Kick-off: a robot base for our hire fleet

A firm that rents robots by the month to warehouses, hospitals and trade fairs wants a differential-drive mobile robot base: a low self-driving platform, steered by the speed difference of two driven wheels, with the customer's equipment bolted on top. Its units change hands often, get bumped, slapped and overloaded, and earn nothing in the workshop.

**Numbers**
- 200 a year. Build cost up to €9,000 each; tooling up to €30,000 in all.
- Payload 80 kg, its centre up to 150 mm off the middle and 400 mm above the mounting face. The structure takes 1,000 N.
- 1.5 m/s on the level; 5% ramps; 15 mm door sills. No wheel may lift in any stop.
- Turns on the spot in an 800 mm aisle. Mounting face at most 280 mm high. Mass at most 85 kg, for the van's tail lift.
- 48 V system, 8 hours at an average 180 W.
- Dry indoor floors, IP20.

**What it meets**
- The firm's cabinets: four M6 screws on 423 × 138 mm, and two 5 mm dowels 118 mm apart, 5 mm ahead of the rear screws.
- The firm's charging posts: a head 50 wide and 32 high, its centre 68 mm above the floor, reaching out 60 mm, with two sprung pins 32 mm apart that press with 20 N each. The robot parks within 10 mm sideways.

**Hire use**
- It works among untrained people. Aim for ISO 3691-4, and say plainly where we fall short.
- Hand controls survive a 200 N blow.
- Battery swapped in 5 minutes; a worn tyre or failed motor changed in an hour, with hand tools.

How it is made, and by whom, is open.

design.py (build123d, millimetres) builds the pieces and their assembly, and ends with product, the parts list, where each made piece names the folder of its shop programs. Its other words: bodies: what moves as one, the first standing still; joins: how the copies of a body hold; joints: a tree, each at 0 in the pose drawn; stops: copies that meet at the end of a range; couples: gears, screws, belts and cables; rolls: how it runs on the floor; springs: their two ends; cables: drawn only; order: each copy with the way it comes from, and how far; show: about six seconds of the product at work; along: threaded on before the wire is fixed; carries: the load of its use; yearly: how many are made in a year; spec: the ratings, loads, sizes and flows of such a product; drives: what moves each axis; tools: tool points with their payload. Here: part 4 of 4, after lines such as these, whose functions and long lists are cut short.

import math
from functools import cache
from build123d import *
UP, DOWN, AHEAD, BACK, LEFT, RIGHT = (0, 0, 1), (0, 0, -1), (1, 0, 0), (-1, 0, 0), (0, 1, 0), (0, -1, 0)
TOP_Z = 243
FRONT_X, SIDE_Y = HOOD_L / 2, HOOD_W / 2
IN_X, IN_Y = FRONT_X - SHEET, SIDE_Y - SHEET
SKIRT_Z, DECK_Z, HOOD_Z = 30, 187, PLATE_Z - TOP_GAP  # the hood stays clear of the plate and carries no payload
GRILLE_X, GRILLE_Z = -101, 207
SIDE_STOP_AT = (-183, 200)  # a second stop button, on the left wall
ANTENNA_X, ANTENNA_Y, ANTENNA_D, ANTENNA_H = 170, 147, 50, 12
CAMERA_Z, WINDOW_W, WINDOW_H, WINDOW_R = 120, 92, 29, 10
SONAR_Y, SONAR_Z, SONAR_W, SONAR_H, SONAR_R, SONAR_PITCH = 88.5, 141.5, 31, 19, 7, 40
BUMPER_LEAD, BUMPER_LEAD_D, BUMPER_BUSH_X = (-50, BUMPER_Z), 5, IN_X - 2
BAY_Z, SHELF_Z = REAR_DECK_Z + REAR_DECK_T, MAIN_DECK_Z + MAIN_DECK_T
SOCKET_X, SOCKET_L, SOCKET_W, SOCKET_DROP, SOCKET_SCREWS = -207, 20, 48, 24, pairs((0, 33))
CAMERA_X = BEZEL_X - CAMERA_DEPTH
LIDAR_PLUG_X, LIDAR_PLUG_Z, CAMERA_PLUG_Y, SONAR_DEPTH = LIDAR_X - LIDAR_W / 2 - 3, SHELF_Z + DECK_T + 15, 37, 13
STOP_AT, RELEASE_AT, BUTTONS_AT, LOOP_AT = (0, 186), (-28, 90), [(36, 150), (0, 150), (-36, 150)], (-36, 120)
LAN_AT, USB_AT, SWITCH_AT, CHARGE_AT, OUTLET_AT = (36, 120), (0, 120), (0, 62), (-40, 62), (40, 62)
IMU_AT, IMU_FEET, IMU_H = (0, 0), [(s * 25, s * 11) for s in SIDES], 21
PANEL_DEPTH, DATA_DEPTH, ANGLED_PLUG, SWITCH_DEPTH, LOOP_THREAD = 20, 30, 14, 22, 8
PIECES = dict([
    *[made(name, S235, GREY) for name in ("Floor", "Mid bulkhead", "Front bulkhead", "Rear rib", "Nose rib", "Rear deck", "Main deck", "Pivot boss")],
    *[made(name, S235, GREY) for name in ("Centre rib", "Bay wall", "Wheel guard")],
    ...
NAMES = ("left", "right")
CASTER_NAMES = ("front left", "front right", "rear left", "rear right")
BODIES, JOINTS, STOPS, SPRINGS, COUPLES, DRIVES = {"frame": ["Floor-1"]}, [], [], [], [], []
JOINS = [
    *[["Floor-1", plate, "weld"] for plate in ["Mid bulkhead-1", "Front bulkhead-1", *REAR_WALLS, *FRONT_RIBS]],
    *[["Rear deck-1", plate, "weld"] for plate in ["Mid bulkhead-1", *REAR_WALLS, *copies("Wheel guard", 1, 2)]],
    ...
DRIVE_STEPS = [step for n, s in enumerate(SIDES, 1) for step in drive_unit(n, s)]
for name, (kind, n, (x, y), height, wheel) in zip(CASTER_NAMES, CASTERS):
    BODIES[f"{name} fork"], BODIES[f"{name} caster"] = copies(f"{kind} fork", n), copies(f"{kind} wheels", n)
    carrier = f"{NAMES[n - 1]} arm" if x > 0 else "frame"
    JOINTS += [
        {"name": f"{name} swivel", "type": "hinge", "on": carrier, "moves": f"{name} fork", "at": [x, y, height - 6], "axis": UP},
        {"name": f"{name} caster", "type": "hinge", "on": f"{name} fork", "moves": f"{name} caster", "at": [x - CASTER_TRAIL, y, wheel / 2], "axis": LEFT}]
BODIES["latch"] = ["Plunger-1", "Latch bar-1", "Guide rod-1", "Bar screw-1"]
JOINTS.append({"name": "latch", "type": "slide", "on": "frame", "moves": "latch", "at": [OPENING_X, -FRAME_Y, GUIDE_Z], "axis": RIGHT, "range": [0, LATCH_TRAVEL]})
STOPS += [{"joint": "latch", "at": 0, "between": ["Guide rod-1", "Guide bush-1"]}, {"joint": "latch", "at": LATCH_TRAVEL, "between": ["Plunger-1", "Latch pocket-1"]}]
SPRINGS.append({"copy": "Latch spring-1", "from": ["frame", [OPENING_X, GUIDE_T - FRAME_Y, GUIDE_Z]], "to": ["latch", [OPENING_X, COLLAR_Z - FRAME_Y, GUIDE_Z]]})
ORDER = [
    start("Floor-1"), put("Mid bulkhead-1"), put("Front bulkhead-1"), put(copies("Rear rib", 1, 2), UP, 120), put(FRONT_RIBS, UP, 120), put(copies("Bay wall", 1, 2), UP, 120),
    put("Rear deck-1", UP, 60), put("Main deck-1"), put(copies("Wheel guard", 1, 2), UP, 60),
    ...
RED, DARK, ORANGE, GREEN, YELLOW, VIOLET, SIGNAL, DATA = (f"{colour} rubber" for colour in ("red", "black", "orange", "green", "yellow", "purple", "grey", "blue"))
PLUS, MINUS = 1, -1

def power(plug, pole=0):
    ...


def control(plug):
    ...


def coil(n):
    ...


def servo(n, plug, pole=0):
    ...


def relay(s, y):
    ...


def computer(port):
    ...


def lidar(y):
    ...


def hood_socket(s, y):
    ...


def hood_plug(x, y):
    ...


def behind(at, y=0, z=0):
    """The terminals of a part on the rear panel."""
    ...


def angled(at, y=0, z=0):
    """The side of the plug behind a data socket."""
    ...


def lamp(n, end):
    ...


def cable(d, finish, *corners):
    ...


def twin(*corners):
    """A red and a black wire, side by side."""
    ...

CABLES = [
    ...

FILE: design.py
    cable(3, SIGNAL, power("left brake"), (-78, -1, 62), (-97, 140, 73), (-91, 173, 74), (-66, 169, 156), (-35, 189, 171), (-2, 185, 163), (73, 118, 165),
          (122, 68, 179), (180, 48, 166), servo(1, "release")),
    cable(3, SIGNAL, power("right brake"), (-78, -10, 59), (-84, -25, 63), (-95, -163, 78), (-90, -172, 89), (-53, -183, 148), (30, -179, 164), (119, -55, 159),
          (140, -49, 166), servo(2, "release")),
    # Stop circuit: one cable brings the rear panel to the relay
    cable(5, YELLOW, behind(STOP_AT, 5), (-223, 5, 186), (-264, 86, 138), (-251, 140, 121), (-233, 165, 119), (-176, 186, 120), (-40, 189, 165), (1, 176, 166),
          (33, 158, 170), (87, 112, 165), (118, 14, 165), relay(-1, 14)),
    cable(3, YELLOW, behind(STOP_AT, -5), (-239, -5, 186), (-239, -39, 150), behind(BUTTONS_AT[2], -3)),
    cable(3, YELLOW, behind(BUTTONS_AT[2], 3), (-242, -33, 150), (-238, -33, 120), behind(LOOP_AT, 3)),
    cable(2.5, YELLOW, behind(LOOP_AT, -3), (-238, -39, 120), (-248, -36, 95), (-239, -40, 67), behind(CHARGE_AT, 0, 5)),
    cable(2.5, YELLOW, behind(LOOP_AT, 0, -4), (-243, -36, 116), (-243, -26, 103), behind(RELEASE_AT, 3, 4)),
    cable(3.5, YELLOW, coil(1), (-90, 114, 84), (-80, 170, 84), (-78, 177, 99), (-56, 182, 148), (-17, 180, 152), (-9, 161, 163), (77, 113, 172), (118, 24, 142),
          relay(-1, 24)),
    cable(3.5, YELLOW, coil(2), (-134, 114, 79), (-128, 130, 88), (-92, 178, 83), (-65, 186, 147), (-55, 190, 156), (4, 186, 154), (45, 160, 158), (72, 123, 154),
          (112, 49, 154), (118, 34, 94), relay(-1, 34)),
    cable(2.5, YELLOW, power("relay"), (-74.75, 11, 57), (-80, 47, 68), (-97, 126, 76), (-91, 169, 84), (-53, 167, 148), (-30, 179, 168), (-3, 173, 168), (72, 117, 168),
          (118, 4, 161), relay(-1, 4)),
    cable(4, YELLOW, relay(1, 28), (158, 28, 125), (140, 46, 166), servo(1, "stop")),
    cable(4, YELLOW, relay(1, -28), (158, -28, 94), (180, -53, 166), servo(2, "stop")),
    cable(3, YELLOW, relay(1, 0), (158, 0, 166), lidar(0)),
    cable(3.5, YELLOW, relay(-1, -16), (118, -16, 153), hood_socket(1, -16)),
    cable(3.5, YELLOW, relay(-1, -30), (118, -30, 150), (48, -68, 185), control("relay")),
    # CAN bus
    cable(3.5, VIOLET, (SOCKET_X + SOCKET_L / 2, 0, BAY_Z - 16), (-187, 0, 82), (-145, -41, 66), (-89, -168, 83), (-54, -178, 148), (-15, -179, 158), (-2, -118, 185),
          control("battery")),
    cable(3.5, VIOLET, control("drives"), (48, -104, 179), (98, -51, 175), (116, -50, 166), servo(2, "bus", MINUS)),
    cable(3.5, VIOLET, servo(2, "bus", PLUS), (124, -54, 166), (168, 29, 168), (200, 58, 166), servo(1, "bus")),
    # Computer
    cable(4, SIGNAL, control("computer"), (48, -50, 176), (64, 37, 208), (85, 45, 158), computer("controller")),
    cable(4, DATA, lidar(11), (209, 11, 166), (66, 73, 158), computer("lidar")),
    cable(4, DATA, (CAMERA_X - 4, -CAMERA_PLUG_Y, CAMERA_Z), (233, -37, 120), (68, 87, 158), computer("camera")),
    cable(4, DATA, angled(LAN_AT, y=1), (-237, 53, 120), (-266, 85, 114), (-241, 172, 112), (-143, 185, 116), (-66, 174, 148), (-23, 180, 159), (-1, 173, 160),
          (14, 144, 158), computer("lan")),
    cable(3.5, DATA, angled(USB_AT, z=1), (-237, 0, 145), (-263, 89, 129), (-247, 172, 109), (-202, 190, 111), (-47, 190, 150), (-3, 180, 154), (28, 141, 158),
          computer("usb")),
    cable(3, SIGNAL, hood_socket(-1, 16), (48, 16, 153), (64, 34, 183), (80, 59, 158), computer("audio")),
    # Sensors and buttons
    cable(3.5, SIGNAL, lidar(-11), (211, -11, 166), (98, -48, 172), (48, -86, 180), control("lidar")),
    cable(3, SIGNAL, (*IMU_AT, SHELF_Z + IMU_H), (0, 0, 186), (-2, -34, 173), control("imu")),
    cable(4, SIGNAL, hood_socket(-1, -16), (56, -16, 153), (45, -13, 178), (26, -34, 183), control("hood")),
    cable(3, SIGNAL, behind(BUTTONS_AT[0], 3), (-237, 39, 150), (-242, 53, 137), (-264, 86, 119), (-230, 167, 107), (-174, 190, 112), (-74, 174, 153), (-26, 180, 163),
          (-8, 174, 163), (-34, 105, 191), (-20, -34, 176), control("buttons")),
    cable(3, SIGNAL, behind(BUTTONS_AT[0], -3), (-241, 33, 150), (-239, 0, 150), behind(BUTTONS_AT[1])),
    # The hood has its own loom, which ends in one plug; that and the two antenna plugs are reached from above once the hood is down
    cable(3, YELLOW, (BUMPER_BUSH_X, *BUMPER_LEAD), (277, -50, 38), (252, -75, 165), (82, -20, 198), hood_plug(4, -20)),
    cable(3, YELLOW, (SIDE_STOP_AT[0], SIDE_Y - PANEL_DEPTH, SIDE_STOP_AT[1]), (-183, 189, 200), (-32, 201, 208), (74, 20, 195), hood_plug(-4, 20)),
    cable(3, SIGNAL, (IN_X - SONAR_DEPTH, SONAR_Y, SONAR_Z), (270, 88, 142), (229, 59, 172), (82, 20, 201), hood_plug(4, 20)),
    cable(3, SIGNAL, (IN_X - SONAR_DEPTH, -SONAR_Y, SONAR_Z), (271, -88, 142), (241, -72, 163), (82, -12, 198), hood_plug(4, -12)),
    *twin(lamp(1, -1), (281, 169, 164), (246, 73, 164), (82, 12, 198), hood_plug(4, 12)),
    *twin(lamp(2, 1), (281, -169, 163), (249, -75, 171), (82, -4, 198), hood_plug(4, -4)),
    *twin(lamp(3, -1), (-236, 214, 215), (-177, 197, 209), (-30, 200, 219), (74, 12, 206), hood_plug(-4, 12)),
    *twin(lamp(4, 1), (-236, -214, 215), (-147, -198, 206), (-30, -199, 219), (74, -12, 196), hood_plug(-4, -12)),
    cable(3, SIGNAL, (GRILLE_X + 20, IN_Y - 5, GRILLE_Z + 10), (-39, 218, 217), (74, 4, 195), hood_plug(-4, 4)),
    *twin((GRILLE_X, 15 - IN_Y, GRILLE_Z), (-101, -193, 207), (-33, -202, 207), (74, -20, 195), hood_plug(-4, -20)),
    cable(2.5, DARK, (ANTENNA_X, ANTENNA_Y, DECK_Z - 9), (170, 147, 168), (110, 145, 161), (64, 115, 158), computer("left antenna")),
    cable(2.5, DARK, (ANTENNA_X, -ANTENNA_Y, DECK_Z - 9), (170, -147, 162), (142, -142, 175), (98, 7, 175), (66, 101, 158), computer("right antenna")),
]


def swivelled(degrees):
    return {f"{name} swivel": degrees for name in CASTER_NAMES}


product = {
    "name": "Differential-drive mobile robot base",
    "yearly": 200,
    "pieces": PIECES,
    "bodies": BODIES,
    "joins": JOINS,
    "joints": JOINTS,
    "stops": STOPS,
    "couples": COUPLES,
    "drives": DRIVES,
    "springs": SPRINGS,
    "rolls": {"along": AHEAD, "wheels": [*[[f"{side} wheel", f"Tyre-{n}"] for n, side in enumerate(NAMES, 1)],
                                         *[[f"{name} caster", *BODIES[f"{name} caster"]] for name in CASTER_NAMES]]},
    "tools": [{"on": "Payload plate-1", "at": [0, 0, TOP_Z], "payload_kg": 80}],  # its centre within 150 of the plate's middle, and up to 400 above it
    "carries": [{"on": ["Payload plate-1"], "newtons": 1000}],
    "cables": CABLES,
    "order": ORDER,
    "show": [{"light": True, "seconds": 0.5}, {"move": {"roll": 900}, "seconds": 2.5}, {"move": {"roll": 840, **swivelled(180)}, "seconds": 0.7},
             {"move": {"roll": 0}, "seconds": 3}],
    "spec": {"size": [600, 520, 243], "grams": 75000, "volts": 48, "watts": 180, "ip": 20, "run_hours": 8},
}
